We build light collaborative robot arms and sell them through dealers, who also service them.
We need a hollow-shaft rotary joint module in T form, with its servo drive inside, for about 400 units a year.

1. Output: 52 N m rated at 17 rpm. It carries 10.6 kg at 0.5 m from the axis.
2. It survives a momentary 324 N m when the arm hits something.
3. It turns 360 degrees either way from centre. All cables run inside, and a clear passage of at least 10 mm follows the output axis.
4. Size: at most 145 mm along the output axis, 105 mm wide and 120 mm high. Mass: at most 3.5 kg.
5. The output and mounting axes cross at right angles. The output is a spigot 84 mm in diameter and 10 mm long, with 16 radial M3 threads 7.5 mm behind its face. The mounting end takes the same spigot, so modules chain.
6. With the power off, it holds at least twice the rated torque.
7. Supply is 48 V DC and the bus is EtherCAT. Either of two 24 V stop channels alone removes drive torque and holds the joint.
8. At switch-on it knows its angle and turn without a homing move.
9. On an arm, in air up to 40 °C, it gives rated torque at full speed for 60 % of the time.
10. Indoor use with light dust. Grease stays away from cables and electronics.
11. Dealers replace electronics and the brake's main wear part with hand tools, without opening greased parts. Plugs can't be swapped by mistake.

Our shop turns, mills, grinds, laser-cuts, folds, welds, prints plastics and assembles electronics. Outside suppliers cast, forge, mould, extrude, heat-treat, plate and anodise, and sell us standard drive parts.

---

**Getting 52 N m round a cable**

The load is 10.6 kg × 9.81 × 0.5 m = 52 N m. At 17 rpm that is 93 W of output. The hard part is fitting it round an open bore inside a 105 mm width.

Direct drive goes first. A frameless motor 70 across with an 18 mm stack gives about 1.25 N m. I need 42 times that. Even at the full 105 mm diameter the stack would be 18 × 42 × (70/105)² = 336 mm long, against 145 for the whole joint.

A planetary gear has to put its sun round the cable tube, so the sun is at least 22 across. With a ring of about 88 one stage gives 1 + 88/22 = 5, and I need three stages, each adding play. A strain wave gear does it in one stage and leaves its middle open. I choose a bought size 20 hat unit with its own crossed roller bearing. The flexspline's brim is fixed and the rigid ring is the output: 242 teeth against 240 give 121 to 1.

The motor then turns at 17 × 121 = 2,057 rpm, below its 2,400. Continuous output is 1.25 × 121 × 0.65 = 98 N m, which leaves room for acceleration. The bridge can give 26.4 A for moments, so the drive must be set to stop at 9.2 A, which holds service torque to about 110 N m.

I size the rest from the middle outward. The largest plug on the next module's lead is 10.2 × 5.2, at most 11.45 across its corners. It passes an 11.9 bore in a PTFE liner, inside a stainless tube of 13 × 16. The motor shaft clears the tube with a 17.5 bore and has 30 mm journals for thin 30 × 42 × 7 bearings. The rotor's bore is 40. The gear, at 90, sets the barrel: 95, with 2.5 mm of wall round it.

**One shell, worked from three sides**

Gear, motor, brake, encoders and boards lie in line behind the flange. A neck and barrel screwed together would put a joint where a collision bends hardest, so the housing is one piece of 6061-T6. I consider casting it. The seats for gear, stator, cap and spigot would still be machined, and at 400 a year a billet needs no tooling. It is milled outside first, then from the neck, the gear end and the drive end.

The stator is shrunk in. The seat is 69.9 +0.01/−0.02 for a 70 h7 stator, so the grip is 0.06 to 0.12 mm. Aluminium outgrows the iron by about 0.05 at 80 °C, which leaves 0.01 and a pressure of about 1 MPa. Holding 3.5 N m needs only 0.17 MPa at 0.15 friction. At 140 °C the stator drops in.

Most other round parts are turned: flange in 7075-T6 for its threads and dowel seats, front and rear plates in 6061-T6, motor shaft in 42CrMo4 with ground journals. The brake's armature and counterplate are laser-cut and ground flat. The cable saddle is printed in nylon powder, which gives its slot rounded mouths.

**When the arm hits something**

At 2 N m an M3 screw of class 12.9 pulls about 3,450 N. Twelve of them on an 84 circle hold the gear: 12 × 3,450 × 0.15 × 0.042 = 261 N m by friction. Sixteen on a 62 circle hold the flange, with 257 N m. Both are over twice the service torque, so nothing moves in work.

At 324 N m the rings slip on to dowels. The gear comes greased and closed, so I can't ream it together with my parts. Its dowel holes are 3.2 for 3 mm dowels, and its pilots do the centring. With that room I can't count on four dowels sharing, so one must take the remaining 63 N m at the brim and 67 at the flange. That is 1,500 N at the brim and 2,160 N at the flange: 212 and 306 MPa of shear in hardened steel. A slip of 0.1 mm turns the flange by 0.18 degrees. The output encoder still reads the flange against the housing, and only its offset to the motor is taken again.

The front plate lies between brim and housing. With loose holes there too, the dowel would stand unsupported across the plate's 4 mm. Plate and housing are therefore reamed together and stay a pair.

The same 324 N m bends the neck joint. The worst of its 16 radial screws sees about 2 × 324 / (16 × 0.042) = 964 N, or 215 MPa over an M3 core, where class 8.8 yields in shear at about 370.

**Holding, sensing and the twisting lead**

A pin dropping into a notched wheel would be a short brake, but in an emergency stop it would meet a rotor at 2,057 rpm. I use a spring-applied disc, which can slip. Six springs of 15.7 N press on two faces: 2 × 0.3 × 94 × 0.0235 = 1.33 N m, or 160 N m at the output. I estimate that the hot coil pulls 140 N across a 0.26 mm gap.

One encoder on the motor isn't enough. The motor turns 121 times for each turn of the output, so its angle alone doesn't give the output's. I put two magnetic rings in one plane, one on the shaft and one on the cable tube, both read by one board. The control board stores the count of turns.

The module has one lead of its own, which starts at the power board and leaves through the neck. Its plugs go through the bore of the module before it and into sockets on that module's power board. The lead hangs straight between two ties, about 135 mm apart. Its four cables, 2.3 mm at most, have their centres about 1.6 off the axis, so a full turn asks for only 0.4 mm more length. 
Brake and thermistor need only two poles each, but with equal plugs they could be swapped. A plug can't enter a socket with fewer poles, so each of the six small sockets has its own number. The outlets have the fewest, four for the 24 V stop and five for the bus, because they stand empty on an arm's last module. The stop inlet has six, the bus inlet seven, the brake eight and the thermistor nine. Any swap leaves one plug that fits nowhere.

**Closing it, and opening it again**

The rear plate goes into the housing, then the stator against its rim. The shaft enters from the front with front plate, bearings and seal already on it. Gear, clamp ring and flange follow. A wave spring of 150 N keeps the shaft forward against the cam's thrust, about 110 N in service. Brake, encoders and three boards go in from the rear.

All sockets lie on the last board's rear face, in reach once the cap is off. To change the lining, a dealer first props the arm, which the open brake no longer holds, then takes off the cap, boards, both encoder hubs and the counterplate, and draws out the friction disc. The gear stays shut. The armature and coil sit behind a bonded hub, so they are a factory job.

**Against the brief**

- Rated torque and speed: met by the motor and gear ratings, 52 N m at 17 rpm. With the axis upright the load tilts the output bearing with the same 52 N m, which the gear's supplier has to confirm.
- Momentary 324 N m: missed as drawn. On paper the dowels don't shear, but the pressure in their aluminium seats isn't worked out, and gears of this size are often allowed only about 190 N m, where friction still holds alone. This is the main risk. A bigger gear would hardly fit, so a slip coupling between gear and flange must give way above the 110 N m of service and below 190; this has to be worked out and tested, and costs length.
- Turning range and passage: 360 degrees either way, with all cables inside and 11.9 mm clear against 10, met. No hard stop ends the travel, so the drive must. The lead's twisting life is to be tested.
- Size and mass: 128 × 95.4 × 108.5 mm and 3.0 kg, met as drawn. The slip coupling and the jacket must keep within the 17 mm of length, 9.6 mm of width, 11.5 mm of height and 0.5 kg that are left.
- Interfaces: axes at right angles, a spigot of 84 × 10 with 16 radial M3 threads 7.5 behind its face, and a socket for the same spigot, met. Chained housings stand 1 mm apart.
- Holding: the brake gives 160 N m against 104, worked out. The slip coupling may give way from 110 on, so it must be shown to hold 104 even when worn. Friction and coil pull are to be tested.
- Supply and bus: 48 V and EtherCAT, provided for by leads and sockets. Of the boards' circuits the model has only MOSFETs and sockets so far; the rest must be drawn, for the stop channels too. Stop channels: one cuts the signals to the bridge's gates and the brake, the other their supplies. To be tested.
- Position at switch-on: missed as drawn. The angle is absolute, but the turn rests on the stored count, which is lost if the joint is forced more than half a turn with the power off. The counter and the output's reader must go on working from a small battery that stands the heat inside; its life has to be worked out. To be tested.
- Duty: missed as drawn, because the bare shell gets too hot to touch, and to be tested once it has a jacket. I estimate 65 W of loss at full load. The bare shell, about 0.05 m² at 10 W/m²K and 40 K, sheds 20 W, or 30 % duty. On an arm I expect 70 %. Beyond that the drive lowers its current. In 40 °C air those 40 K make the shell 80 °C, which burns a hand. It needs a plastic jacket with a printed warning against holding on; its shape and fixing have to be worked out. The drive limits its current so that the jacket's outside stays at 75 °C, where plastic doesn't burn in a touch of a few seconds. With 35 K in place of 40, 35/40 × 70 = 61 % is left on an arm, too close to the 60 to count on before the test.
- Dust and grease: lip seals, O-rings and a sealed tube bearing are in place, to be tested. Neck and bore are open until their neighbours are fitted.
- Service: met for boards and lining, though the encoders must be calibrated afterwards, and after a new lining the motor encoder hub's run-out must be checked too. A spare front plate has to come with its housing.
- Plugs that can't be swapped: met. The six small sockets have four to nine poles, no two alike, and the supply's inlet and outlet are of opposite kind.

**Still open**

The model that follows has none of these yet, and all four hold up its release:

- slip coupling
- jacket
- battery for the turn count
- rest of the boards' circuits

design.py (build123d, millimetres) builds the pieces and their assembly, and ends with product, the parts list, where each made piece names the folder of its shop programs. Its other words: bodies: what moves as one, the first standing still; joins: how the copies of a body hold; joints: a tree, each at 0 in the pose drawn; stops: copies that meet at the end of a range; couples: gears, screws, belts and cables; springs: their two ends; cables: drawn only; order: each copy with the way it comes from, and how far; show: about six seconds of the product at work; stands: false if it is held, hung or bolted down; mounted: what a wall, door or bench holds; part_of: the larger machine; in_place: wound, tied or threaded where it sits; yearly: how many are made in a year; spec: the ratings, loads, sizes and flows of such a product; drives: what moves each axis; tools: tool points with their payload; unit: two parts of one bought reducer or screw; tolerances: datums, sizes and fits that matter, by piece. Part 1 of 2:

FILE: design.py
"""Hollow-shaft robot joint module, T form, frame 90: motor, strain wave gear, brake, encoders and drive in one housing."""

import math

from build123d import *


# A station is a distance behind the flange's face, along the axis. Angles about the axis count from the top toward -y.
# A turned outline is a list of (diameter, z) or (diameter, z, chamfer), from the front to the rear.

# ---------------------------------------------------------------- outside
LENGTH = 128
AXIS_Z = 61  # the axis above the neck's face
FACE_X = -67  # the flange's face from the neck's axis
BARREL_D, RIM_S, CAP_S = 95, 12.5, 121.5
NECK_D, CREASE_R = 94.8, 4
BAND_D, BAND_H, BAND_RUN = 95.4, 7.5, 1.5  # raised band at the neck's foot
LUG_N, LUG_L, LUG_W, LUG_H, LUG_RUN = 4, 12.5, 17, 1.5, 2  # pads at the rim; their flanks fall over LUG_RUN
FLANGE_D, FLANGE_T, RECESS_D, RECESS_T = 84, 10, 48, 4
OUTPUT_N, OUTPUT_PCD = 16, 62
DOWEL_N, VENT_D = 4, 2  # small holes in the face: they vent the dowels' seats, and take a punch
DOWEL_D, DOWEL_L, DOWEL_DEPTH = 3, 10, 5.5  # the dowels, and their holes in the flange's back and in the rigid ring
LINK_N, LINK_S, LINK_Z, LINK_CSK = 16, 7.5, 4, 6  # radial M3 screws of the arm: station on the flange, height on the neck
BORE_D, MOUTH_R, DISH_FALL = 12, 2.5, 1.8
RING_OD, RING_S = 89, 11  # clamp ring behind the flange
RING_ID = 76

# ---------------------------------------------------------------- fits and screws
SLIP, PRESS, BOND, SHRINK = 0.02, 0.02, 0.04, 0.1  # on the diameter
DOWEL_PLAY = 0.2  # on the diameter, in all dowel holes of the gear, which its pilots centre
M5, G5 = 0.012, 0.01  # ground seats, over and under the size
EDGE = 0.3  # lead-in and broken edge
PITCH = {2: 0.4, 2.5: 0.45, 3: 0.5, 15: 0.5}
CLEAR = {2: 2.4, 2.5: 2.9, 3: 3.4}
COUNTERBORE = {2.5: (5, 2.8), 3: (6, 3.3)}  # diameter, depth
SOCKET_HEAD = {2: (3.8, 1.5), 2.5: (4.5, 2), 3: (5.5, 2.5)}  # ISO 4762: head, key
LINK_THREAD, GEAR_THREAD, PLATE_THREAD, CAP_THREAD, CAM_THREAD, NECK_THREAD = 5.5, 8, 6, 7.5, 5.5, 5  # depths

# ---------------------------------------------------------------- strain wave gear, hat type, size 20
RATIO = 121  # 242 teeth in the rigid ring, 240 on the flexspline
GEAR_D, GEAR_PCD, GEAR_N, GEAR_START = 90, 84, 12, 15
SPLINE_D, SPLINE_ID, SPLINE_T = 70, 51.6, 7.5
OUTER_S, BRIM_S, GEAR_END = 17, 35.5, 38.5
INNER_ID, INNER_T = 53, 17
ROLLER_PCD, ROLLER_D, ROLLER_N, ROLLER_S = 70.5, 4.5, 44, 29
GEAR_SEAL_OD, GEAR_SEAL_W, GEAR_SEAL_S = 77, 4, 18
FLEX_ID, FLEX_WALL, FLEX_TEETH_D, BRIM_ID = 49.4, 0.4, 51.3, 75
CAM_S, CAM_T, CAM_D, CAM_BORE, CAM_OVAL = 11, 8, 35.8, 20, 0.22
CAM_N, CAM_PCD, CAM_WEB_S = 6, 25, 13.5
WAVE_OD, WAVE_BALL, WAVE_N = 48.9, 4, 23  # flexible bearing
KEY_D, KEY_L, KEY_N, KEY_START, KEY_S, KEY_ROOM = 3, 12, 4, 30, 36, 1.5  # dowels through brim and front plate into the housing

# ---------------------------------------------------------------- motor and its bearings
STATOR_D, STATOR_ID, STACK_L, STACK_S = 70, 51, 18, 49
STATOR_SEAT = STATOR_D - SHRINK  # the stator, h7, goes in with the housing at 140 C
STATOR_BAND = [-0.02, 0.01]  # limits of that seat: the widest still grips the smallest stator at 80 C
WINDING_L, STATOR_RIM, SLOTS, POLES = 5, 2, 18, 20
ROTOR_ID, AIR_GAP, ROTOR_OVER = 40, 0.6, 2
JOURNAL_D, BEARING_OD, BEARING_W, BEARING_BALL, BEARING_N = 30, 42, 7, 3, 22  # 6806-2RS
BEARING_SEAL_T, BEARING_SEAL_GAP = 0.6, 0.1  # their lips are drawn clear of the inner ring
SEAL_OD, SEAL_W, SEAL_S = 40, 7, 24
SPRING_OD, SPRING_ID, SPRING_T, SPRING_H, SPRING_WAVES, SPRING_SHIM_T = 41.6, 35, 0.5, 2, 4, 0.3  # wave spring, 2.8 high when free
# The cam thrusts either way with 1 N for each N m at the output, 110 N at most in service: the spring's 150 N keep the shaft forward against that.
# Two snap rings and a shim locate the front bearing, so that a collision lifts the shaft by 0.1 at most; the other two bearings float.
BEARING_SHIM_T = 0.2  # chosen from 0.1 to 0.35 to fill the play at the outer ring
SNAP_T, SNAP_W, SNAP_GROOVE_W, SHAFT_GROOVE_D, PLATE_GROOVE_D = 1.5, 2.3, 1.6, 29, 43.2  # WR 30 and BR 42
SHOULDER_S, PLATE_HUB_D, FRONT_PLATE_S, PLATE_BORE = 42.5, 47, 23.5, 38
BAY_D, BAY_S, BRAKE_S = 82, 74, 81  # rear bay and the rear plate's two faces
PLATE_N, PLATE_PCD, PLATE_START = 6, 76, 30
SPIGOT_ID, LEAD_NOTCH_W, LEAD_NOTCH_R = 68, 28, 26
SHAFT_S, SHAFT_END, SHAFT_BORE, SHAFT_RELIEF, RELIEF_S = 17, 94, 17.5, 22, 33
SHAFT_SHOULDER_D, COLLAR_D, COLLAR_T, TAIL_D, TAIL_AF = 33, 44, 2.5, 28, 26.4
ROTOR_S, ROTOR_L = STACK_S - ROTOR_OVER, STACK_L + 2 * ROTOR_OVER
REAR_PLATE_S = STACK_S + STACK_L
FRONT_BEARING_S, REAR_BEARING_S = 32.9, 70.5
FRONT_BEARING_END = FRONT_BEARING_S + BEARING_W
BORE_SNAP_S = FRONT_BEARING_END + BEARING_SHIM_T
SHAFT_GROOVE_S, PLATE_GROOVE_S = FRONT_BEARING_S - SNAP_GROOVE_W, BORE_SNAP_S + SNAP_T - SNAP_GROOVE_W

# ---------------------------------------------------------------- brake
# 94 N of springs on two faces of radius 23.5, at a friction of 0.3, hold 1.3 N m: 160 N m at the output, three times its rating.
# Hot, and across a gap of 0.26, the coil pulls 140 N.
BRAKE_D, BRAKE_ID, BRAKE_T, BRAKE_PILOT_D, BRAKE_PILOT_T = 66, 32, 6.5, 35, 1
COIL_ID, COIL_OD, COIL_DEPTH = 39, 53, 4.3  # the groove's floor carries the coil's whole flux
BRAKE_GAP, BRAKE_PLATE_T, DISC_T, DISC_D, COUNTERPLATE_ID = 0.2, 1.6, 2, 52, 44
BRAKE_N, BRAKE_PCD, BRAKE_START, SPACER_D = 3, 59, 60, 5
BRAKE_SPRING_N, BRAKE_SPRING_PCD, BRAKE_POCKET_D, BRAKE_POCKET_DEPTH = 6, 59.5, 4.2, 5
BRAKE_SPRING_D, BRAKE_WIRE, BRAKE_SPRING_COILS, BRAKE_SPRING_FREE = 4, 0.6, 4.5, 7.3  # 15.7 N each as fitted
BRAKE_LEAD_ANGLE, BRAKE_LEAD_D, BRAKE_LEAD_Z, SLEEVE_L = 15, 3.2, 4, 6.8
HUB_AF, HUB_R, HUB_S, HUB_T, HUB_PCD, HUB_N, DISC_PLAY = 34, 8, 89.8, 3.6, 35, 4, 0.12
ARMATURE_S = BRAKE_S + BRAKE_T + BRAKE_GAP
DISC_S = ARMATURE_S + BRAKE_PLATE_T
COUNTERPLATE_S = DISC_S + DISC_T
SPACER_L = BRAKE_GAP + BRAKE_PLATE_T + DISC_T
BRAKE_SPRING_L = BRAKE_POCKET_DEPTH + BRAKE_GAP

# ---------------------------------------------------------------- cable tube and encoders
TUBE_D, TUBE_ID, TUBE_SEAT_D, TUBE_S, TUBE_END = 16, 13, 15, 10.7, 101
LINER_D, LINER_WALL = 12.9, 0.5
DISH_D, DISH_HUB_D, DISH_END, DISH_RELIEF = 56, 18.5, 16.5, 0.1
SKIRT_D, SKIRT_T = 75, 3
STEADY_OD, STEADY_W, STEADY_FLOAT = 24, 5, 0.5  # 6802 with two seals, which shuts the shaft's bore against the grease
STEADY_S = SHAFT_END - STEADY_W
TRACK_S, TRACK_T = 98.5, 1.5  # both encoder rings lie in this plane, 0.4 from their readers
# The readers set the rings: 64 pole pairs of 2.56 lie on a circle of 52.15, 32 of 3 on one of 30.56, and each nonius track 3.6 further in.
MOTOR_TRACK, OUTPUT_TRACK = (56, 42), (34, 20)  # outside and bore
MOTOR_POLES, OUTPUT_POLES, TRACK_PITCH = (64, 2.56), (32, 3), 3.6  # pairs and the length of one
MOTOR_HUB_D, MOTOR_HUB_S, MOTOR_HUB_WEB = 52, HUB_S + HUB_T, 1.9
HUB_SHIM_OD, HUB_SHIM_T = 17.6, 0.2  # chosen from 0.1 to 0.5 to bring the output's ring level with the motor's
OUTPUT_HUB_S, OUTPUT_HUB_AF, OUTPUT_HUB_FLAT = SHAFT_END + HUB_SHIM_T, 17, 3  # the hub is a nut on the tube, with two flats
TUBE_THREAD_S, HUB_THREAD_S, THREAD_RELIEF = 96.5, 97.5, (15.2, 1.5)  # M15 x 0.5, behind a pilot; diameter and width of its relief
MOUTH_S, REAR_MOUTH_R = 105, 1.5  # where the next module's lead leaves the tube
DISH_ORING, PLATE_ORING, CAP_ORING = (53.5, 1), (76, 1), (79.5, 1.5)  # bore and cord
FACE_GROOVE_W, FACE_GROOVE_T = 1.5, 0.75

# ---------------------------------------------------------------- neck and cap
SOCKET_DEPTH = LINK_S + LINK_Z  # the socket takes another module's flange
RUNNING_GAP = 0.7  # from the neck to that module's clamp ring, which stands still
NECK_MOUTH_D, NECK_MOUTH_Z = RING_OD + 2, SOCKET_DEPTH - RING_S + RUNNING_GAP
NECK_POCKET_D, NECK_POCKET_Z = 76, 13
ROOM_S, ROOM_Z, ROOM_R = 45, 17.5, 11  # room for the link lead, behind the gear's bore
WINDOW_S, WINDOW_END, WINDOW_W, WINDOW_Z, WINDOW_R = 82, 103, 30, 25, 5.5
SADDLE_R, SADDLE_ARC, SADDLE_W, SADDLE_T = 12, 150, 6, 6  # a horseshoe about the neck's axis
SADDLE_SLOT, SADDLE_ROUND = (10, 3), 1.2
CAP_PCD, CAP_N, CAP_FRONT_S, CAP_ID, CAP_WALL = 88, 4, 117.6, 77, 2.5
CAP_GROOVE_D, CAP_GROOVE_W, CAP_GROOVE_Z, CAP_PLAY = 79.7, 2, 1, 0.2
CAP_KEY_OUT, CAP_KEY_HOLE = 3.5, (3.2, 4)  # a dowel at the top lets the cap on one way only
PRY_R, PRY_W, PRY_L, PRY_T = 47, 6, 4, 1.2  # notch underneath, for a screwdriver
LEDGE_Y, LEDGE_R = 23, 4  # the ledge that takes the MOSFETs' heat
PAD_L, PAD_W, PAD_T, PAD_SQUEEZE = 40, 7, 3, 0.7  # the boards' height strays by half of the squeeze

# ---------------------------------------------------------------- boards and connectors
BOARD_D, BOARD_T, POST_PCD, POST_N, POST_START, POST_HOLE = 80, 1.6, 73, 4, 45, 2.7
POST_L, POST_STUD, POST_THREAD, POST_AF = 20, 6, 6, 5
SHIM_OD, SHIM_ID, SHIM_T = 6, 3, 0.3  # under the posts; chosen from 0.1 to 0.5 to set the readers' gap
BOARD_GAP, SPACER_STUD, SPACER_THREAD, BOARD_SCREW_L = 5, 5, 4, 5  # each board is screwed down by the spacers of the next
BOARD_HOLE, NOTCH_X, NOTCH_W = 20, 33, 30  # the leads pass all boards in a notch at the top and one at the bottom
GROMMET_HOLE, GROMMET_BORE, GROMMET_D, GROMMET_T = 16, 12, 21, 2
ENCODER_S = BRAKE_S + SHIM_T + POST_L
CONTROL_S = ENCODER_S + BOARD_T + BOARD_GAP
POWER_S = CONTROL_S + BOARD_T + BOARD_GAP
SOCKETS_S = POWER_S + BOARD_T  # all sockets lie on the power board's rear face, open to the hand while the cap is off
MOSFET, MOSFET_PITCH, MOSFET_Y = (5, 6, 1), 6.5, 27
LEDGE_S = SOCKETS_S + MOSFET[2] + PAD_T - PAD_SQUEEZE
XT30, MR30 = (10.2, 5.2, 9, 6), (11.9, 5.2, 9, 6)  # width, height, socket's length, plug's length outside
GH4, GH5, GH6, GH7, GH8, GH9 = [(3.25 + 1.25 * poles, 4.25, 4.2, 3) for poles in range(4, 10)]  # one for each small socket, so that no two plugs can be swapped
POWER_MOUTH, SIGNAL_MOUTH, SIGNAL_Y = 26, 27, 12  # sockets that look outward, to the notches
OUTLET_MOUTH, OUTLET_SIGNAL_MOUTH, OUTLET_SIGNAL_X = -21, -22, 12  # sockets that look inward, to the grommet
XT30_PITCH, MR30_PITCH, GH_PITCH, PIN_HOLE = 5, 3.5, 1.25, 1.9  # their pins
BUS_Y, OUTLET_BUS_X = SIGNAL_Y + GH_PITCH / 2, OUTLET_SIGNAL_X + GH_PITCH / 2  # half a pitch further out, for their odd number of poles
BRAKE_PLUG_Y, THERMISTOR_PLUG_Y = SIGNAL_Y + GH_PITCH, SIGNAL_Y + 1.5 * GH_PITCH  # clear of the motor plug; their leads use the inner poles
PIN_X, OUTLET_PIN_Y = POWER_MOUTH - 13.1, OUTLET_MOUTH - 14
POWER_WIRE, BUS_CABLE, PHASE_WIRE, THIN_WIRE = 2.2, 2.3, 1.8, 1
ROW_POWER, ROW_SIGNAL, ROW_Z = 1.15, 3.45, 16.2  # places of the link lead's wires in their row
TAIL_L, TAIL_Z, TAIL_RADII = 165, 0.3, (26, 31, 36)  # beyond the saddle it lies coiled until fitted: stop, supply, bus
TIE_W, TIE_T, TIE_R, TIE_HEAD = 2.5, 1, 1.1, (3.6, 5, 4.7)
TIE_X, TIE_Y, TIE_HOLE, TIE_LOOP = 7, -13, 3, 5  # the tie for the next module's lead, through the power board

MOSFET_AT = [((k - 2.5) * MOSFET_PITCH, MOSFET_Y) for k in range(6)]
UP = (Align.CENTER, Align.CENTER, Align.MIN)
DOWN = (Align.CENTER, Align.CENTER, Align.MAX)
FLIP = Rot(180, 0, 0)


def at(station, angle=0):
    """The frame at a station: z runs rearward along the axis, x points up before the turn."""
    return Plane((FACE_X + station, 0, AXIS_Z), (0, 0, 1), (1, 0, 0)).location * Rot(0, 0, angle)


def circle_of(pcd, count, start=0):
    """Points evenly spaced on a circle."""
    turns = [math.radians(start + 360 * k / count) for k in range(count)]
    return [(pcd / 2 * math.cos(t), pcd / 2 * math.sin(t)) for t in turns]


OUTPUT_HOLES = circle_of(OUTPUT_PCD, OUTPUT_N)
DOWEL_HOLES = circle_of(OUTPUT_PCD, DOWEL_N, 1.5 * 360 / OUTPUT_N)
GEAR_HOLES = circle_of(GEAR_PCD, GEAR_N, GEAR_START)
KEY_HOLES = circle_of(GEAR_PCD, KEY_N, KEY_START)
CAM_HOLES = circle_of(CAM_PCD, CAM_N)
PLATE_HOLES = circle_of(PLATE_PCD, PLATE_N, PLATE_START)
BRAKE_HOLES = circle_of(BRAKE_PCD, BRAKE_N, BRAKE_START)
BRAKE_POCKETS = circle_of(BRAKE_SPRING_PCD, BRAKE_SPRING_N, 30)
HUB_HOLES = circle_of(HUB_PCD, HUB_N, 45)
POST_HOLES = circle_of(POST_PCD, POST_N, POST_START)
CAP_HOLES = circle_of(CAP_PCD, CAP_N, 45)
CAP_KEY = (CAP_PCD / 2, 0)
SADDLE_HOLES = [circle_of(2 * SADDLE_R, 1, side * SADDLE_ARC / 2)[0] for side in (-1, 1)]
TIE_HOLES = [(side * TIE_X, TIE_Y) for side in (-1, 1)]


def section(outside, inside=()):
    """The half section of a turned piece, in the XZ plane."""
    corners = [*outside, *(inside[::-1] or [(0, outside[-1][1]), (0, outside[0][1])])]
    with BuildSketch(Plane.XZ) as half:
        with BuildLine():
            Polyline([(c[0] / 2, c[1]) for c in corners], close=True)
        make_face()
        for d, z, size in (c for c in corners if len(c) == 3):
            chamfer(half.vertices().sort_by_distance((d / 2, z))[0], size)
    return half.sketch


def drill_depth(size, thread):
    """A blind thread is drilled three pitches deeper."""
    return thread + 3 * PITCH[size]


def tapped(size, thread):
    """A blind tapped hole below z = 0: the thread at its major diameter, then the core hole."""
    with BuildPart(mode=Mode.PRIVATE) as hole:
        Cylinder(size / 2, thread, align=DOWN)
        Cylinder((size - PITCH[size]) / 2, drill_depth(size, thread), align=DOWN)
    return hole.part


def countersunk(diameter, mouth, depth):
    """A hole below z = 0 with a 90 degree countersink."""
    with BuildPart(mode=Mode.PRIVATE) as hole:
        revolve(section([(diameter, -depth), (diameter, (diameter - mouth) / 2), (mouth + 1, 0.5)]), Axis.Z)
    return hole.part


def radial(diameter, z, count):
    """Frames on a cylinder about z, each with its own z pointing outward."""
    return [Rot(0, 0, 360 * k / count) * Pos(diameter / 2, 0, z) * Rot(0, 90, 0) for k in range(count)]


# ================================================================ made pieces
BARREL_BORE = [(GEAR_D + 1, RIM_S), (GEAR_D, RIM_S + 0.5), (GEAR_D, SHOULDER_S), (STATOR_SEAT, SHOULDER_S, 0.5), (STATOR_SEAT, BAY_S, 0.5),
               (BAY_D, BAY_S), (BAY_D, CAP_S - 0.8), (BAY_D + 1.6, CAP_S)]
NECK_OUTSIDE = [(BAND_D, 0, 0.5), (BAND_D, BAND_H), (NECK_D, BAND_H + BAND_RUN), (NECK_D, AXIS_Z)]
NECK_SOCKET = [(NECK_MOUTH_D, 0), (NECK_MOUTH_D, NECK_MOUTH_Z), (FLANGE_D, NECK_MOUTH_Z, 0.5), (FLANGE_D, SOCKET_DEPTH), (NECK_POCKET_D, SOCKET_DEPTH),
               (NECK_POCKET_D, NECK_POCKET_Z)]
KEY_DEPTH, CAP_KEY_DEPTH = KEY_S + KEY_L + KEY_ROOM - SHOULDER_S, KEY_L - CAP_KEY_OUT + KEY_ROOM


def room_outline():
    """The cable room in the neck."""
    with BuildSketch() as outline:
        Circle(NECK_POCKET_D / 2)
        with Locations((FACE_X + ROOM_S, 0)):
            Rectangle(NECK_D, NECK_D, align=(Align.MAX, Align.CENTER), mode=Mode.SUBTRACT)
        fillet(outline.vertices().group_by(Axis.X)[0], ROOM_R)
    return outline.sketch


def window_outline():
    """The window from the neck to the rear bay."""
    with BuildSketch() as outline:
        with Locations((FACE_X + (WINDOW_S + WINDOW_END) / 2, 0)):
            RectangleRounded(WINDOW_END - WINDOW_S, WINDOW_W, WINDOW_R)
    return outline.sketch


def lug():
    """One pad on top of the barrel, about z, from the rim at z = 0."""
    r, sunk = BARREL_D / 2, 0.5
    foot = math.sqrt(r * r - LUG_W * LUG_W / 4)
    top = math.sqrt((r + LUG_H) ** 2 - (LUG_W / 2 - LUG_RUN) ** 2)
    fall = (top - foot) / LUG_RUN
    with BuildPart(mode=Mode.PRIVATE) as pad:
        revolve(section([(2 * (r + LUG_H), 0), (2 * (r + LUG_H), LUG_L - LUG_RUN), (2 * (r - sunk), LUG_L + sunk * LUG_RUN / LUG_H)],
                        [(2 * r - 3, 0), (2 * r - 3, LUG_L + sunk * LUG_RUN / LUG_H)]), Axis.Z)
        with BuildSketch():
            Polygon((foot - fall, -LUG_W / 2 - 1), (foot + fall * LUG_W / 2, 0), (foot - fall, LUG_W / 2 + 1), align=None)
        extrude(amount=2 * LUG_L, mode=Mode.INTERSECT)
    return pad.part


def make_housing():
    axis = Axis((0, 0, AXIS_Z), (1, 0, 0))
    with BuildPart() as housing:
        revolve(at(0, 180) * section([(BARREL_D, RIM_S), (BARREL_D, CAP_S, EDGE)]), axis)
        revolve(Rot(0, 0, 90) * section(NECK_OUTSIDE), Axis.Z)
        fillet(housing.edges().filter_by(GeomType.BSPLINE), CREASE_R)
        with Locations(*[at(RIM_S, 45 + 360 * k / LUG_N) for k in range(LUG_N)]):
            add(lug())
        revolve(at(0) * section(BARREL_BORE), axis, mode=Mode.SUBTRACT)
        revolve(section(NECK_SOCKET), Axis.Z, mode=Mode.SUBTRACT)
        extrude(room_outline(), ROOM_Z, mode=Mode.SUBTRACT)
        extrude(window_outline(), WINDOW_Z, mode=Mode.SUBTRACT)
        with Locations(*radial(BAND_D, LINK_Z, LINK_N)):
            add(countersunk(CLEAR[3], LINK_CSK, 8), mode=Mode.SUBTRACT)
        with Locations(at(SHOULDER_S)), Locations(*GEAR_HOLES), Locations(FLIP):
            add(tapped(3, GEAR_THREAD), mode=Mode.SUBTRACT)
        with Locations(at(SHOULDER_S)), Locations(*KEY_HOLES):
            Cylinder((KEY_D - PRESS) / 2, KEY_DEPTH, align=UP, mode=Mode.SUBTRACT)
        with Locations(at(BAY_S)), Locations(*PLATE_HOLES):
            add(tapped(3, PLATE_THREAD), mode=Mode.SUBTRACT)
        with Locations(at(CAP_S)), Locations(*CAP_HOLES):
            add(tapped(2.5, CAP_THREAD), mode=Mode.SUBTRACT)
        with Locations(at(CAP_S)), Locations(CAP_KEY):
            Cylinder((KEY_D - PRESS) / 2, CAP_KEY_DEPTH, align=DOWN, mode=Mode.SUBTRACT)
        with Locations((0, 0, ROOM_Z)), Locations(*SADDLE_HOLES), Locations(FLIP):
            add(tapped(2.5, NECK_THREAD), mode=Mode.SUBTRACT)
    return housing.part


FLANGE_OUTSIDE = [(FLANGE_D - SLIP, 0, 0.5), (FLANGE_D - SLIP, FLANGE_T, EDGE), (SKIRT_D, FLANGE_T), (SKIRT_D, FLANGE_T + SKIRT_T, EDGE)]
FLANGE_INSIDE = [(RECESS_D, 0, 0.6), (RECESS_D, RECESS_T, 0.6), (DISH_D, RECESS_T), (DISH_D, FLANGE_T, EDGE), (SPLINE_D, FLANGE_T), (SPLINE_D, FLANGE_T + SKIRT_T, 0.5)]
DOWEL_SEAT_D, DOWEL_MOUTH_D = DOWEL_D - PRESS, DOWEL_D + 2 * EDGE


def make_output_flange():
    with BuildPart() as flange:
        revolve(section(FLANGE_OUTSIDE, FLANGE_INSIDE), Axis.Z)
        with Locations(*OUTPUT_HOLES), Locations(FLIP):
            CounterBoreHole(CLEAR[3] / 2, COUNTERBORE[3][0] / 2, COUNTERBORE[3][1])
        with Locations(*DOWEL_HOLES):
            Hole(VENT_D / 2)
        with Locations((0, 0, FLANGE_T)), Locations(*DOWEL_HOLES):
            add(countersunk(DOWEL_SEAT_D, DOWEL_MOUTH_D, DOWEL_DEPTH), mode=Mode.SUBTRACT)
        with Locations(*radial(FLANGE_D, LINK_S, LINK_N)):
            add(tapped(3, LINK_THREAD), mode=Mode.SUBTRACT)
    return flange.part


DISH_T, DISH_L = FLANGE_T - RECESS_T, DISH_END - RECESS_T
DISH_OUTSIDE = [(DISH_D - BOND, 0, EDGE), (DISH_D - BOND, DISH_T - FACE_GROOVE_T), (DISH_ORING[0] - 0.2, DISH_T - FACE_GROOVE_T), (DISH_ORING[0] - 0.2, DISH_T - DISH_RELIEF),
                (DISH_HUB_D, DISH_T - DISH_RELIEF), (DISH_HUB_D, DISH_L, EDGE)]
DISH_INSIDE = [(RECESS_D + 2, 0), (RECESS_D, 0.6), (BORE_D, DISH_FALL), (BORE_D, DISH_T + 0.5), (TUBE_SEAT_D, DISH_T + 0.5), (TUBE_SEAT_D, DISH_L, EDGE)]


def make_centre_dish():
    with BuildPart() as dish:
        revolve(section(DISH_OUTSIDE, DISH_INSIDE), Axis.Z)
        fillet(dish.edges().filter_by(GeomType.CIRCLE).filter_by_position(Axis.Z, DISH_FALL - 0.01, DISH_FALL + 0.01), MOUTH_R)
    return dish.part


RING_T = OUTER_S - RING_S
RING_OUTSIDE = [(RING_OD, 0, 1), (RING_OD, RING_T, EDGE)]
RING_INSIDE = [(RING_ID, 0, EDGE), (RING_ID, RING_T, EDGE)]


def make_clamp_ring():
    with BuildPart() as ring:
        revolve(section(RING_OUTSIDE, RING_INSIDE), Axis.Z)
        with Locations(*GEAR_HOLES), Locations(FLIP):
            CounterBoreHole(CLEAR[3] / 2, COUNTERBORE[3][0] / 2, COUNTERBORE[3][1])  # they open to the rim; the ring is only squeezed, and takes no torque
    return ring.part


CAP_SPIGOT, CAP_T, LEDGE_Z = CAP_S - CAP_FRONT_S, LENGTH - CAP_FRONT_S, LEDGE_S - CAP_FRONT_S
CAP_OUTSIDE = [(BAY_D - CAP_PLAY, 0, EDGE), (BAY_D - CAP_PLAY, CAP_SPIGOT), (BARREL_D, CAP_SPIGOT, EDGE), (BARREL_D, CAP_T, 0.8)]


def hollow_outline():
    """The cap's hollow beside the ledge."""
    with BuildSketch() as outline:
        Circle(CAP_ID / 2)
        with Locations((0, LEDGE_Y)):
            Rectangle(CAP_ID, CAP_ID, align=(Align.CENTER, Align.MIN), mode=Mode.SUBTRACT)
        fillet(outline.vertices().group_by(Axis.Y)[-1], LEDGE_R)
    return outline.sketch


def make_rear_cap():
    with BuildPart() as cap:
        revolve(section(CAP_OUTSIDE), Axis.Z)
        revolve(band(BAY_D, CAP_GROOVE_D, CAP_GROOVE_Z, CAP_GROOVE_W), Axis.Z, mode=Mode.SUBTRACT)  # O-ring groove
        Cylinder(CAP_ID / 2, LEDGE_Z, align=UP, mode=Mode.SUBTRACT)
        extrude(hollow_outline(), CAP_T - CAP_WALL, mode=Mode.SUBTRACT)
        with BuildSketch(Plane.XY.offset(CAP_SPIGOT)), Locations((-PRY_R, 0)):
            SlotCenterToCenter(PRY_L, PRY_W, rotation=90)
        extrude(amount=PRY_T, mode=Mode.SUBTRACT)
        with Locations((*CAP_KEY, CAP_SPIGOT)):
            Cylinder(CAP_KEY_HOLE[0] / 2, CAP_KEY_HOLE[1], align=UP, mode=Mode.SUBTRACT)
        with Locations((0, 0, CAP_T)), Locations(*CAP_HOLES):
            CounterBoreHole(CLEAR[2.5] / 2, COUNTERBORE[2.5][0] / 2, COUNTERBORE[2.5][1])
    return cap.part


def band(outside, bore, z, width):
    """The half section of a plain ring."""
    return section([(outside, z), (outside, z + width)], [(bore, z), (bore, z + width)])


def pad_outline():
    with BuildSketch() as outline:
        RectangleRounded(PAD_L, PAD_W, 1.5)
    return outline.sketch


def make_thermal_pad():
    with BuildPart() as pad:
        extrude(pad_outline(), PAD_T)
    return pad.part


TUBE_L = TUBE_END - TUBE_S
TUBE_OUTSIDE = [(d, s - TUBE_S, *c) for d, s, *c in [
    (TUBE_SEAT_D - BOND, TUBE_S, EDGE), (TUBE_SEAT_D - BOND, DISH_END), (TUBE_D, DISH_END), (TUBE_D, STEADY_S), (TUBE_SEAT_D - G5, STEADY_S),
    (TUBE_SEAT_D - G5, TUBE_THREAD_S - EDGE), (TUBE_SEAT_D - BOND, TUBE_THREAD_S), (TUBE_SEAT_D - BOND, TUBE_END, EDGE)]]


def make_cable_tube():
    with BuildPart() as tube:
        revolve(section(TUBE_OUTSIDE, [(TUBE_ID, 0), (TUBE_ID, TUBE_L)]), Axis.Z)
    return tube.part


def make_tube_liner():
    with BuildPart() as liner:
        revolve(band(LINER_D, LINER_D - 2 * LINER_WALL, 0, TUBE_L), Axis.Z)
    return liner.part


FRONT_PLATE_T, FRONT_FLANGE_Z = SHOULDER_S - FRONT_PLATE_S, GEAR_END - FRONT_PLATE_S
FRONT_PLATE_OUTSIDE = [(PLATE_HUB_D, 0, 0.5), (PLATE_HUB_D, FRONT_FLANGE_Z), (GEAR_D - SLIP, FRONT_FLANGE_Z, EDGE), (GEAR_D - SLIP, FRONT_PLATE_T, 0.5)]
FRONT_PLATE_INSIDE = [(d, s - FRONT_PLATE_S, *c) for d, s, *c in [
    (SEAL_OD, FRONT_PLATE_S, 0.5), (SEAL_OD, SEAL_S + SEAL_W), (PLATE_BORE, SEAL_S + SEAL_W), (PLATE_BORE, FRONT_BEARING_S),
    (BEARING_OD, FRONT_BEARING_S), (BEARING_OD, SHOULDER_S, EDGE)]]
FACE_GROOVE_D = sum(PLATE_ORING)


def make_front_plate():
    with BuildPart() as plate:
        revolve(section(FRONT_PLATE_OUTSIDE, FRONT_PLATE_INSIDE), Axis.Z)
        revolve(band(FACE_GROOVE_D + FACE_GROOVE_W, FACE_GROOVE_D - FACE_GROOVE_W, FRONT_FLANGE_Z, FACE_GROOVE_T), Axis.Z, mode=Mode.SUBTRACT)
        revolve(band(PLATE_GROOVE_D, PLATE_BORE, PLATE_GROOVE_S - FRONT_PLATE_S, SNAP_GROOVE_W), Axis.Z, mode=Mode.SUBTRACT)
        with Locations(*GEAR_HOLES):
            Hole(CLEAR[3] / 2)
        with Locations(*KEY_HOLES):
            Hole(KEY_D / 2)
    return plate.part


REAR_PLATE_T, REAR_FLANGE_Z, REAR_HUB_Z = BRAKE_S - REAR_PLATE_S, BAY_S - REAR_PLATE_S, REAR_BEARING_S - REAR_PLATE_S
REAR_SEAT_Z = REAR_HUB_Z + BEARING_W + SPRING_H + SPRING_SHIM_T
REAR_PLATE_OUTSIDE = [(STATOR_SEAT - SLIP, 0, EDGE), (STATOR_SEAT - SLIP, REAR_FLANGE_Z), (BAY_D - 0.5, REAR_FLANGE_Z, EDGE), (BAY_D - 0.5, REAR_PLATE_T, EDGE)]
REAR_PLATE_INSIDE = [(SPIGOT_ID, 0), (SPIGOT_ID, REAR_HUB_Z), (BEARING_OD + SLIP, REAR_HUB_Z, 0.5), (BEARING_OD + SLIP, REAR_SEAT_Z),
                     (BRAKE_PILOT_D, REAR_SEAT_Z), (BRAKE_PILOT_D, REAR_PLATE_T, EDGE)]  # the bearing slides here on its spring


def notch_outline(x, width, radius):
    """A notch from x out through the rim."""
    with BuildSketch() as outline:
        with Locations((x + math.copysign(12, x), 0)):
            RectangleRounded(24, width, radius)
    return outline.sketch


def lead_notch():
    return notch_outline(LEAD_NOTCH_R, LEAD_NOTCH_W, 4.5)


def make_rear_plate():
    with BuildPart() as plate:
        revolve(section(REAR_PLATE_OUTSIDE, REAR_PLATE_INSIDE), Axis.Z)
        revolve(band(SPIGOT_ID, PLATE_HUB_D, 0, REAR_FLANGE_Z), Axis.Z, mode=Mode.SUBTRACT)  # room for the end winding
        extrude(lead_notch(), REAR_PLATE_T, mode=Mode.SUBTRACT)
        for size, holes in ((CLEAR[3], PLATE_HOLES), (3, BRAKE_HOLES), (2.5, POST_HOLES)):
            with Locations((0, 0, REAR_FLANGE_Z)), Locations(*holes):
                Cylinder(size / 2, REAR_PLATE_T, align=UP, mode=Mode.SUBTRACT)
    return plate.part


SHAFT_L = SHAFT_END - SHAFT_S
SHAFT_OUTSIDE = [(d, s - SHAFT_S, *c) for d, s, *c in [
    (JOURNAL_D - G5, SHAFT_S, 0.5), (JOURNAL_D - G5, SHAFT_GROOVE_S), (SHAFT_GROOVE_D, SHAFT_GROOVE_S), (SHAFT_GROOVE_D, FRONT_BEARING_S),
    (JOURNAL_D + M5, FRONT_BEARING_S), (JOURNAL_D + M5, FRONT_BEARING_END), (SHAFT_SHOULDER_D, FRONT_BEARING_END), (SHAFT_SHOULDER_D, ROTOR_S - COLLAR_T),
    (COLLAR_D, ROTOR_S - COLLAR_T, EDGE), (COLLAR_D, ROTOR_S, EDGE), (ROTOR_ID - BOND, ROTOR_S), (ROTOR_ID - BOND, ROTOR_S + ROTOR_L, 0.5),
    (SHAFT_SHOULDER_D, ROTOR_S + ROTOR_L), (SHAFT_SHOULDER_D, REAR_BEARING_S), (JOURNAL_D + M5, REAR_BEARING_S), (JOURNAL_D + M5, HUB_S, EDGE),
    (TAIL_D - BOND, HUB_S), (TAIL_D - BOND, SHAFT_END, EDGE)]]
SHAFT_INSIDE = [(d, s - SHAFT_S, *c) for d, s, *c in [
    (SHAFT_BORE, SHAFT_S, EDGE), (SHAFT_BORE, RELIEF_S - 1.35), (SHAFT_RELIEF, RELIEF_S), (SHAFT_RELIEF, STEADY_S - STEADY_FLOAT),
    (STEADY_OD, STEADY_S - STEADY_FLOAT), (STEADY_OD, SHAFT_END, EDGE)]]


def make_motor_shaft():
    with BuildPart() as shaft:
        revolve(section(SHAFT_OUTSIDE, SHAFT_INSIDE), Axis.Z)
        with Locations(*[(side * (TAIL_AF - BOND + TAIL_D) / 2, 0, HUB_S - SHAFT_S) for side in (-1, 1)]):  # flats that drive the brake hub
            Box(TAIL_D, TAIL_D, TAIL_D, align=UP, mode=Mode.SUBTRACT)
        with Locations(*CAM_HOLES), Locations(FLIP):
            add(tapped(2.5, CAM_THREAD), mode=Mode.SUBTRACT)
    return shaft.part


BRAKE_OUTSIDE = [(BRAKE_PILOT_D - 0.05, -BRAKE_PILOT_T, EDGE), (BRAKE_PILOT_D - 0.05, 0), (BRAKE_D, 0, EDGE), (BRAKE_D, BRAKE_T, EDGE)]
BRAKE_INSIDE = [(BRAKE_ID, -BRAKE_PILOT_T), (BRAKE_ID, BRAKE_T, EDGE)]


def make_brake_body():
    with BuildPart() as body:
        revolve(section(BRAKE_OUTSIDE, BRAKE_INSIDE), Axis.Z)
        revolve(band(COIL_OD, COIL_ID, BRAKE_T - COIL_DEPTH, COIL_DEPTH), Axis.Z, mode=Mode.SUBTRACT)
        with Locations((0, 0, BRAKE_T)), Locations(*BRAKE_POCKETS):
            Hole(BRAKE_POCKET_D / 2, BRAKE_POCKET_DEPTH)
        with Locations(*BRAKE_HOLES):
            Hole(CLEAR[3] / 2)
        with Locations(Rot(0, 0, BRAKE_LEAD_ANGLE)), Locations(*radial(BRAKE_D, BRAKE_LEAD_Z, 1)):
            Hole(BRAKE_LEAD_D / 2, (BRAKE_D - COIL_OD) / 2 + 1)
    return body.part


def armature_outline():
    with BuildSketch() as outline:
        Circle(BRAKE_D / 2)
        Circle(BRAKE_ID / 2, mode=Mode.SUBTRACT)
        with PolarLocations(BRAKE_PCD / 2 + 4, BRAKE_N, BRAKE_START):  # it slides on the spacers
            SlotCenterToCenter(8, SPACER_D + 0.25, mode=Mode.SUBTRACT)
    return outline.sketch


def make_brake_armature():
    with BuildPart() as armature:
        extrude(armature_outline(), BRAKE_PLATE_T)
    return armature.part


def counterplate_outline():
    with BuildSketch() as outline:
        Circle(BRAKE_D / 2)
        Circle(COUNTERPLATE_ID / 2, mode=Mode.SUBTRACT)
        with Locations(*BRAKE_HOLES):
            Circle(CLEAR[3] / 2, mode=Mode.SUBTRACT)
    return outline.sketch


def make_brake_counterplate():
    with BuildPart() as plate:
        extrude(counterplate_outline(), BRAKE_PLATE_T)
    return plate.part


def disc_outline():
    with BuildSketch() as outline:
        Circle(DISC_D / 2)
        RectangleRounded(HUB_AF + DISC_PLAY, HUB_AF + DISC_PLAY, HUB_R - 0.5, mode=Mode.SUBTRACT)
    return outline.sketch


def make_friction_disc():
    with BuildPart() as disc:
        extrude(disc_outline(), DISC_T)
    return disc.part


def hub_outline():
    with BuildSketch() as bore:
        Circle(TAIL_D / 2)
        Rectangle(TAIL_AF, TAIL_D, mode=Mode.INTERSECT)
    with BuildSketch() as outline:
        RectangleRounded(HUB_AF, HUB_AF, HUB_R)
        add(bore.sketch, mode=Mode.SUBTRACT)
    return outline.sketch


def make_brake_hub():
    with BuildPart() as hub:
        extrude(hub_outline(), HUB_T)
        with Locations(*HUB_HOLES):
            Hole(2 / 2)
    return hub.part


SPACER_ID = 3.2


def make_brake_spacer():
    with BuildPart() as spacer:
        revolve(band(SPACER_D, SPACER_ID, 0, SPACER_L), Axis.Z)
    return spacer.part


def make_brake_spring():
    with BuildPart() as spring:
        revolve(band(BRAKE_SPRING_D, BRAKE_SPRING_D - 2 * BRAKE_WIRE, 0, BRAKE_SPRING_L), Axis.Z)
    return spring.part


MOTOR_SEAT_Z = TRACK_S - MOTOR_HUB_S
MOTOR_HUB_OUTSIDE = [(MOTOR_HUB_D, 0, EDGE), (MOTOR_HUB_D, MOTOR_SEAT_Z, EDGE), (MOTOR_TRACK[1] - BOND, MOTOR_SEAT_Z), (MOTOR_TRACK[1] - BOND, MOTOR_SEAT_Z + 1.2, EDGE)]
MOTOR_HUB_INSIDE = [(TAIL_D, 0), (TAIL_D, MOTOR_HUB_WEB), (39.6, MOTOR_HUB_WEB), (39.6, MOTOR_SEAT_Z + 1.2)]


def make_motor_encoder_hub():
    with BuildPart() as hub:
        revolve(section(MOTOR_HUB_OUTSIDE, MOTOR_HUB_INSIDE), Axis.Z)
        with Locations(*HUB_HOLES):
            Hole(CLEAR[2] / 2)
    return hub.part


OUTPUT_SEAT_Z, OUTPUT_HUB_L, LINER_STOP_Z = TRACK_S - OUTPUT_HUB_S, MOUTH_S - OUTPUT_HUB_S, TUBE_END + 0.5 - OUTPUT_HUB_S
HUB_THREAD_Z, HUB_THREAD_END = HUB_THREAD_S - OUTPUT_HUB_S, LINER_STOP_Z - THREAD_RELIEF[1]
OUTPUT_HUB_OUTSIDE = [(HUB_SHIM_OD, 0), (HUB_SHIM_OD, 2.2), (28, 2.2, EDGE), (28, OUTPUT_SEAT_Z), (OUTPUT_TRACK[1] - BOND, OUTPUT_SEAT_Z), (OUTPUT_TRACK[1] - BOND, OUTPUT_SEAT_Z + 1.4, EDGE),
                      (DISH_HUB_D, OUTPUT_SEAT_Z + 1.4), (DISH_HUB_D, OUTPUT_HUB_L, EDGE)]
OUTPUT_HUB_INSIDE = [(TUBE_SEAT_D, 0, EDGE), (TUBE_SEAT_D, LINER_STOP_Z), (BORE_D, LINER_STOP_Z), (BORE_D, OUTPUT_HUB_L)]


def make_output_encoder_hub():
    """Clamps the tube's bearing. With it unscrewed the brake lies open, and flange, dish and tube draw out to the front as one."""
    with BuildPart() as hub:
        revolve(section(OUTPUT_HUB_OUTSIDE, OUTPUT_HUB_INSIDE), Axis.Z)
        revolve(band(THREAD_RELIEF[0], BORE_D, HUB_THREAD_END, THREAD_RELIEF[1]), Axis.Z, mode=Mode.SUBTRACT)
        fillet(hub.faces().sort_by(Axis.Z)[-1].edges().sort_by(SortBy.RADIUS)[0], REAR_MOUTH_R)
        with Locations(*[(side * (OUTPUT_HUB_AF + DISH_HUB_D) / 2, 0, OUTPUT_HUB_L - OUTPUT_HUB_FLAT) for side in (-1, 1)]):
            Box(DISH_HUB_D, DISH_HUB_D, OUTPUT_HUB_FLAT, align=UP, mode=Mode.SUBTRACT)
    return hub.part


def make_cable_saddle():
    """Leaves the way from the other module's bore open. The link lead slides in its slot, and a tie behind it takes any pull."""
    width, depth = SADDLE_SLOT
    with BuildPart() as saddle:
        with BuildSketch():
            SlotArc(Edge.make_circle(SADDLE_R, start_angle=-SADDLE_ARC / 2, end_angle=SADDLE_ARC / 2), SADDLE_W)
        extrude(amount=-SADDLE_T)
        with BuildSketch(Plane.YZ):
            RectangleRounded(width, 2 * depth, SADDLE_ROUND + EDGE)
        extrude(amount=2 * SADDLE_R, mode=Mode.SUBTRACT)
        fillet(saddle.edges(Select.LAST).filter_by(lambda edge: edge.center().Z < -EDGE and edge.bounding_box().size.X < SADDLE_W / 2), SADDLE_ROUND)
        with Locations(*SADDLE_HOLES):
            Hole(CLEAR[2.5] / 2)
    return saddle.part


def board_outline(hole):
    with BuildSketch() as outline:
        Circle(BOARD_D / 2)
        Circle(hole / 2, mode=Mode.SUBTRACT)
        for side in (-1, 1):
            add(notch_outline(side * NOTCH_X, NOTCH_W, 1), mode=Mode.SUBTRACT)
    return outline.sketch


def board(hole, pins=(), ties=()):
    with BuildPart() as bare:
        extrude(board_outline(hole), BOARD_T)
        for diameter, holes in ((POST_HOLE, POST_HOLES), (PIN_HOLE, pins), (TIE_HOLE, ties)):
            if holes:
                with Locations(*holes):
                    Hole(diameter / 2)
    return bare.part


def make_encoder_board():
    return board(BOARD_HOLE)


def make_control_board():
    return board(BOARD_HOLE)


def make_power_board():
    inlet = [(-PIN_X, side * XT30_PITCH / 2) for side in (-1, 1)]
    outlet = [(side * XT30_PITCH / 2, OUTLET_PIN_Y) for side in (-1, 1)]
    return board(GROMMET_HOLE, inlet + outlet + [(PIN_X, k * MR30_PITCH) for k in (-1, 0, 1)], TIE_HOLES)


# ================================================================ bought units
def raceway(z):
    """The square track of the crossed rollers."""
    with BuildSketch(Plane.XZ) as track:
        with Locations((ROLLER_PCD / 2, z)):
            Rectangle(ROLLER_D + 0.15, ROLLER_D + 0.15, rotation=45)
    return track.sketch


def make_rigid_ring():
    with BuildPart() as ring:
        revolve(section([(SPLINE_D - SLIP, 0, EDGE), (SPLINE_D - SLIP, SPLINE_T)], [(SPLINE_ID, 0), (SPLINE_ID, SPLINE_T)]), Axis.Z)  # teeth left off
        with Locations(*OUTPUT_HOLES):
            Hole(CLEAR[3] / 2)
        with Locations(*DOWEL_HOLES):
            Hole((DOWEL_D + DOWEL_PLAY) / 2, DOWEL_DEPTH)
    return ring.part


INNER_S, INNER_THREAD = FLANGE_T + SPLINE_T, 7


def make_gear_inner_ring():
    with BuildPart() as ring:
        revolve(band(SPLINE_D, INNER_ID, 0, INNER_T), Axis.Z)
        revolve(raceway(ROLLER_S - INNER_S), Axis.Z, mode=Mode.SUBTRACT)
        with Locations(*OUTPUT_HOLES):
            Hole(3 / 2, INNER_THREAD)
    return ring.part


def make_gear_outer_ring():
    length, seat, bore = BRIM_S - OUTER_S, GEAR_SEAL_S + GEAR_SEAL_W - OUTER_S, 2 * ROLLER_PCD - SPLINE_D
    with BuildPart() as ring:
        revolve(section([(GEAR_D - SLIP, 0, EDGE), (GEAR_D - SLIP, length)], [(GEAR_SEAL_OD, 0), (GEAR_SEAL_OD, seat), (bore, seat), (bore, length)]), Axis.Z)
        revolve(raceway(ROLLER_S - OUTER_S), Axis.Z, mode=Mode.SUBTRACT)
        with Locations(*GEAR_HOLES):
            Hole(CLEAR[3] / 2)
    return ring.part


def make_crossed_rollers():
    with BuildPart() as rollers:
        revolve(band(ROLLER_PCD + 0.6, ROLLER_PCD - 0.6, -0.3, 0.6), Axis.Z)  # separator
        for lean, start in ((45, 0), (-45, 360 / ROLLER_N)):
            with PolarLocations(ROLLER_PCD / 2, ROLLER_N // 2, start):
                Cylinder(ROLLER_D / 2, ROLLER_D - 0.1, rotation=(0, lean, 0))
    return rollers.part

def make_flexspline():
    brim, end, wall = BRIM_S - CAM_S, GEAR_END - CAM_S, FLEX_ID + 2 * FLEX_WALL
    web = (brim + end - FLEX_WALL) / 2
    with BuildPart() as hat:
        revolve(section([(FLEX_TEETH_D, 0), (FLEX_TEETH_D, CAM_T), (wall, CAM_T + 2), (wall, web, 0.8), (BRIM_ID, web), (BRIM_ID, brim), (GEAR_D - SLIP, brim), (GEAR_D - SLIP, end, EDGE)],
                        [(FLEX_ID, 0), (FLEX_ID, web + FLEX_WALL, 1), (BRIM_ID, web + FLEX_WALL), (BRIM_ID, end)]), Axis.Z)  # drawn relaxed and without teeth
        with Locations(*GEAR_HOLES):
            Hole(CLEAR[3] / 2)
        with Locations(*KEY_HOLES):
            Hole((KEY_D + DOWEL_PLAY) / 2)
    return hat.part


def oval(diameter):
    with BuildSketch() as outline:
        Ellipse(diameter / 2 + CAM_OVAL, diameter / 2 - CAM_OVAL)
    return outline.sketch


def make_wave_cam():
    with BuildPart() as cam:
        extrude(oval(CAM_D), CAM_T)
        revolve(section([(JOURNAL_D + 0.5, 0), (JOURNAL_D + 0.5, CAM_WEB_S - CAM_S), (CAM_BORE, CAM_WEB_S - CAM_S), (CAM_BORE, SHAFT_S - CAM_S),
                         (JOURNAL_D, SHAFT_S - CAM_S), (JOURNAL_D, CAM_T)]), Axis.Z, mode=Mode.SUBTRACT)
        with Locations(*CAM_HOLES):
            Hole(CLEAR[2.5] / 2)
    return cam.part


def make_flexible_bearing():
    pitch = (CAM_D + WAVE_OD) / 2
    with BuildPart() as bearing:
        for diameter, mode in ((WAVE_OD, Mode.ADD), (pitch + WAVE_BALL - 0.6, Mode.SUBTRACT), (pitch - WAVE_BALL + 0.6, Mode.ADD), (CAM_D, Mode.SUBTRACT)):
            extrude(oval(diameter), CAM_T, mode=mode)
        with Locations(*[(x * (1 + 2 * CAM_OVAL / pitch), y * (1 - 2 * CAM_OVAL / pitch), CAM_T / 2) for x, y in circle_of(pitch, WAVE_N, 4)]):
            Sphere(WAVE_BALL / 2)
    return bearing.part


def lip_seal(shaft, outside, width):
    """A rotary shaft seal: the air side on z = 0, the lip toward the grease."""
    room = outside - shaft
    case = [(0.93, 0), (1, 0.1), (1, 0.9), (0.93, 1), (0.76, 1), (0.72, 0.95), (0.72, 0.28)]
    lip = [(0.36, 0.28), (0.3, 0.42), (0.45, 0.6), (0.45, 0.88), (0.27, 0.95), (0, 0.72), (0.24, 0.28), (0.26, 0)]
    with BuildPart() as seal:
        revolve(section([(shaft + a * room, b * width) for a, b in case], [(shaft + a * room, b * width) for a, b in lip[::-1]]), Axis.Z)
    return seal.part


def make_gear_seal():
    return lip_seal(SPLINE_D - 1, GEAR_SEAL_OD, GEAR_SEAL_W)  # its lip is drawn free


def make_shaft_seal():
    return lip_seal(JOURNAL_D, SEAL_OD, SEAL_W)  # drawn as it sits, with rim and lip squeezed


def make_stator_stack():
    with BuildPart() as stack:
        revolve(band(STATOR_D, STATOR_ID, 0, STACK_L), Axis.Z)
        with PolarLocations(STATOR_ID / 2, SLOTS):  # slot mouths
            Box(2.4, 1.2, STACK_L, align=UP, mode=Mode.SUBTRACT)
    return stack.part


WINDING_OD, WINDING_ID = STATOR_D - 2 * STATOR_RIM, STATOR_ID + 2.6


def make_stator_windings():
    with BuildPart() as windings:
        for face, end in ((0, -WINDING_L), (STACK_L, STACK_L + WINDING_L)):
            revolve(section([(WINDING_OD, face), (WINDING_OD, end, 1.5)], [(WINDING_ID, face), (WINDING_ID, end, 1.5)]), Axis.Z)
            with Locations((0, 0, end)), PolarLocations((WINDING_OD + WINDING_ID) / 4, SLOTS, 180 / SLOTS):  # between the coils
                Box(10, 1, 1.5 * WINDING_L, mode=Mode.SUBTRACT)
    return windings.part


def make_motor_rotor():
    with BuildPart() as rotor:
        add(plain_ring(STATOR_ID - 2 * AIR_GAP, ROTOR_ID, ROTOR_L))
        with PolarLocations(STATOR_ID / 2 - AIR_GAP, POLES):  # between the magnets
            Box(5, 0.5, ROTOR_L, align=UP, mode=Mode.SUBTRACT)
    return rotor.part


BEARING_PCD = (JOURNAL_D + BEARING_OD) / 2


def bearing_ring(outside, bore):
    with BuildPart() as ring:
        revolve(section([(outside, 0, EDGE), (outside, BEARING_W, EDGE)], [(bore, 0, EDGE), (bore, BEARING_W, EDGE)]), Axis.Z)
        with Locations((0, 0, BEARING_W / 2)):
            Torus(BEARING_PCD / 2, 0.52 * BEARING_BALL, mode=Mode.SUBTRACT)
    return ring.part


def make_bearing_outer_ring():
    """With its two seals."""
    with BuildPart() as ring:
        add(bearing_ring(BEARING_OD, BEARING_PCD + 0.6 * BEARING_BALL))
        for z in (EDGE, BEARING_W - EDGE - BEARING_SEAL_T):
            revolve(band(BEARING_PCD + BEARING_BALL, BEARING_PCD - 0.6 * BEARING_BALL + 2 * BEARING_SEAL_GAP, z, BEARING_SEAL_T), Axis.Z)
    return ring.part


def make_bearing_inner_ring():
    return bearing_ring(BEARING_PCD - 0.6 * BEARING_BALL, JOURNAL_D)


def make_bearing_balls():
    with BuildPart() as balls:
        revolve(band(BEARING_PCD + 1, BEARING_PCD - 1, BEARING_W / 2 - 0.6, 2.4), Axis.Z)  # cage
        with Locations((0, 0, BEARING_W / 2)), PolarLocations(BEARING_PCD / 2, BEARING_N, 8):
            Sphere(BEARING_BALL / 2)
    return balls.part


def plain_ring(outside, bore, width, edge=0.2):
    with BuildPart() as ring:
        revolve(section([(outside, 0, edge), (outside, width, edge)], [(bore, 0, edge), (bore, width, edge)]), Axis.Z)
    return ring.part


def make_tube_bearing_outer_ring():
    return plain_ring(STEADY_OD, 18.1, STEADY_W)


def make_tube_bearing_inner_ring():
    return plain_ring(17.9, TUBE_SEAT_D, STEADY_W)


def make_wave_spring():
    rise = (SPRING_H - SPRING_T) / 2
    rims = [Edge.make_spline([(x, y, rise + rise * math.cos(SPRING_WAVES * math.atan2(y, x))) for x, y in circle_of(d, 12 * SPRING_WAVES)], periodic=True) for d in (SPRING_ID, SPRING_OD)]
    with BuildPart() as spring:
        extrude(Face.make_surface_from_curves(*rims), SPRING_T, dir=(0, 0, 1))
    return spring.part


def flat_ring(outside, bore, thickness):
    with BuildPart() as ring:
        revolve(band(outside, bore, 0, thickness), Axis.Z)
    return ring.part


def snap_ring(outside, bore):
    with BuildPart() as ring:
        revolve(band(outside, bore, 0, SNAP_T), Axis.Z, 350)
    return ring.part


def make_brake_coil():
    return plain_ring(COIL_OD - 0.1, COIL_ID + 0.1, COIL_DEPTH - 0.3)


def make_lead_sleeve():
    return plain_ring(BRAKE_LEAD_D - BOND, 2.5, SLEEVE_L, 0.1)


def make_motor_encoder_ring():
    return plain_ring(*MOTOR_TRACK, TRACK_T)


def make_output_encoder_ring():
    return plain_ring(*OUTPUT_TRACK, TRACK_T)


def make_mosfet():
    with BuildPart() as case:
        Box(*MOSFET, align=UP)
    return case.part


def keyed_outline(width, depth):
    """A connector's section, with two corners cut as its key."""
    with BuildSketch() as outline:
        Rectangle(depth, width)
        chamfer(outline.vertices().group_by(Axis.Y)[-1], depth / 5)
    return outline.sketch


SHELL = 0.6  # connectors' wall


def socket(width, depth, height, _):
    """A socket with its back on z = 0 and its mouth up."""
    with BuildPart() as shell:
        extrude(keyed_outline(width, depth), height)
        extrude(Pos(0, 0, 0.4 * height) * keyed_outline(width - 2 * SHELL, depth - 2 * SHELL), height, mode=Mode.SUBTRACT)
    return shell.part


def plug(width, depth, height, grip):
    """The plug for it, with its shoulder on z = 0."""
    with BuildPart() as shell:
        extrude(keyed_outline(width, depth), grip)
        extrude(keyed_outline(width - 2 * SHELL + PRESS, depth - 2 * SHELL + PRESS), -0.55 * height)
    return shell.part


def cable_tie(span, height):
    """Drawn closed, by the sizes inside its loop, its tail cut off."""
    with BuildPart() as tie:
        with BuildSketch():
            RectangleRounded(height + 2 * TIE_T, span + 2 * TIE_T, TIE_R + TIE_T)
            RectangleRounded(height, span, TIE_R, mode=Mode.SUBTRACT)
        extrude(amount=TIE_W / 2, both=True)
        with Locations(((height + TIE_HEAD[0]) / 2, 0)):
            Box(*TIE_HEAD)
    return tie.part


def make_grommet():
    with BuildPart() as grommet:
        with Locations((0, 0, -GROMMET_T), (0, 0, BOARD_T)):
            Cylinder(GROMMET_D / 2, GROMMET_T, align=UP)
        fillet(grommet.edges().filter_by(GeomType.CIRCLE), 0.4 * GROMMET_T)
        Cylinder(GROMMET_HOLE / 2, BOARD_T, align=UP)
        Hole(GROMMET_BORE / 2)
        fillet(grommet.edges(Select.LAST).filter_by(GeomType.CIRCLE), 0.4 * GROMMET_T)
    return grommet.part


def standoff(length, stud, thread):
    """A male-female hexagon standoff, M2.5."""
    with BuildPart() as pillar:
        with BuildSketch():
            RegularPolygon(POST_AF / 2, 6, major_radius=False, rotation=30)
        extrude(amount=length)
        Cylinder(2.5 / 2, stud, align=DOWN)
        with Locations((0, 0, length)):
            Cylinder(2.5 / 2, thread, align=DOWN, mode=Mode.SUBTRACT)
    return pillar.part


def cap_screw(size, length):
    """ISO 4762."""
    head, key = SOCKET_HEAD[size]
    with BuildPart() as screw:
        revolve(section([(size, -length, 0.12 * size), (size, 0), (head, 0), (head, size, 0.1 * size)]), Axis.Z)
        with BuildSketch(Plane.XY.offset(size)):
            RegularPolygon(key / 2, 6, major_radius=False)
        extrude(amount=-0.55 * size, mode=Mode.SUBTRACT)
    return screw.part


def make_board_screw():
    """ISO 7380 M2.5."""
    with BuildPart() as screw:
        revolve(section([(2.5, -BOARD_SCREW_L, EDGE), (2.5, 0), (4.7, 0), (4.7, 0.25), (3.7, 1), (2, 1.4)]), Axis.Z)
        with BuildSketch(Plane.XY.offset(1.4)):
            RegularPolygon(1.5 / 2, 6, major_radius=False)
        extrude(amount=-0.9, mode=Mode.SUBTRACT)
    return screw.part


def dowel_pin(diameter, length):
    """ISO 8734."""
    with BuildPart() as pin:
        revolve(section([(diameter, 0, 0.1 * diameter), (diameter, length, 0.1 * diameter)]), Axis.Z)
    return pin.part


def o_ring(bore, cord):
    with BuildPart() as ring:
        Torus((bore + cord) / 2, cord / 2)
    return ring.part
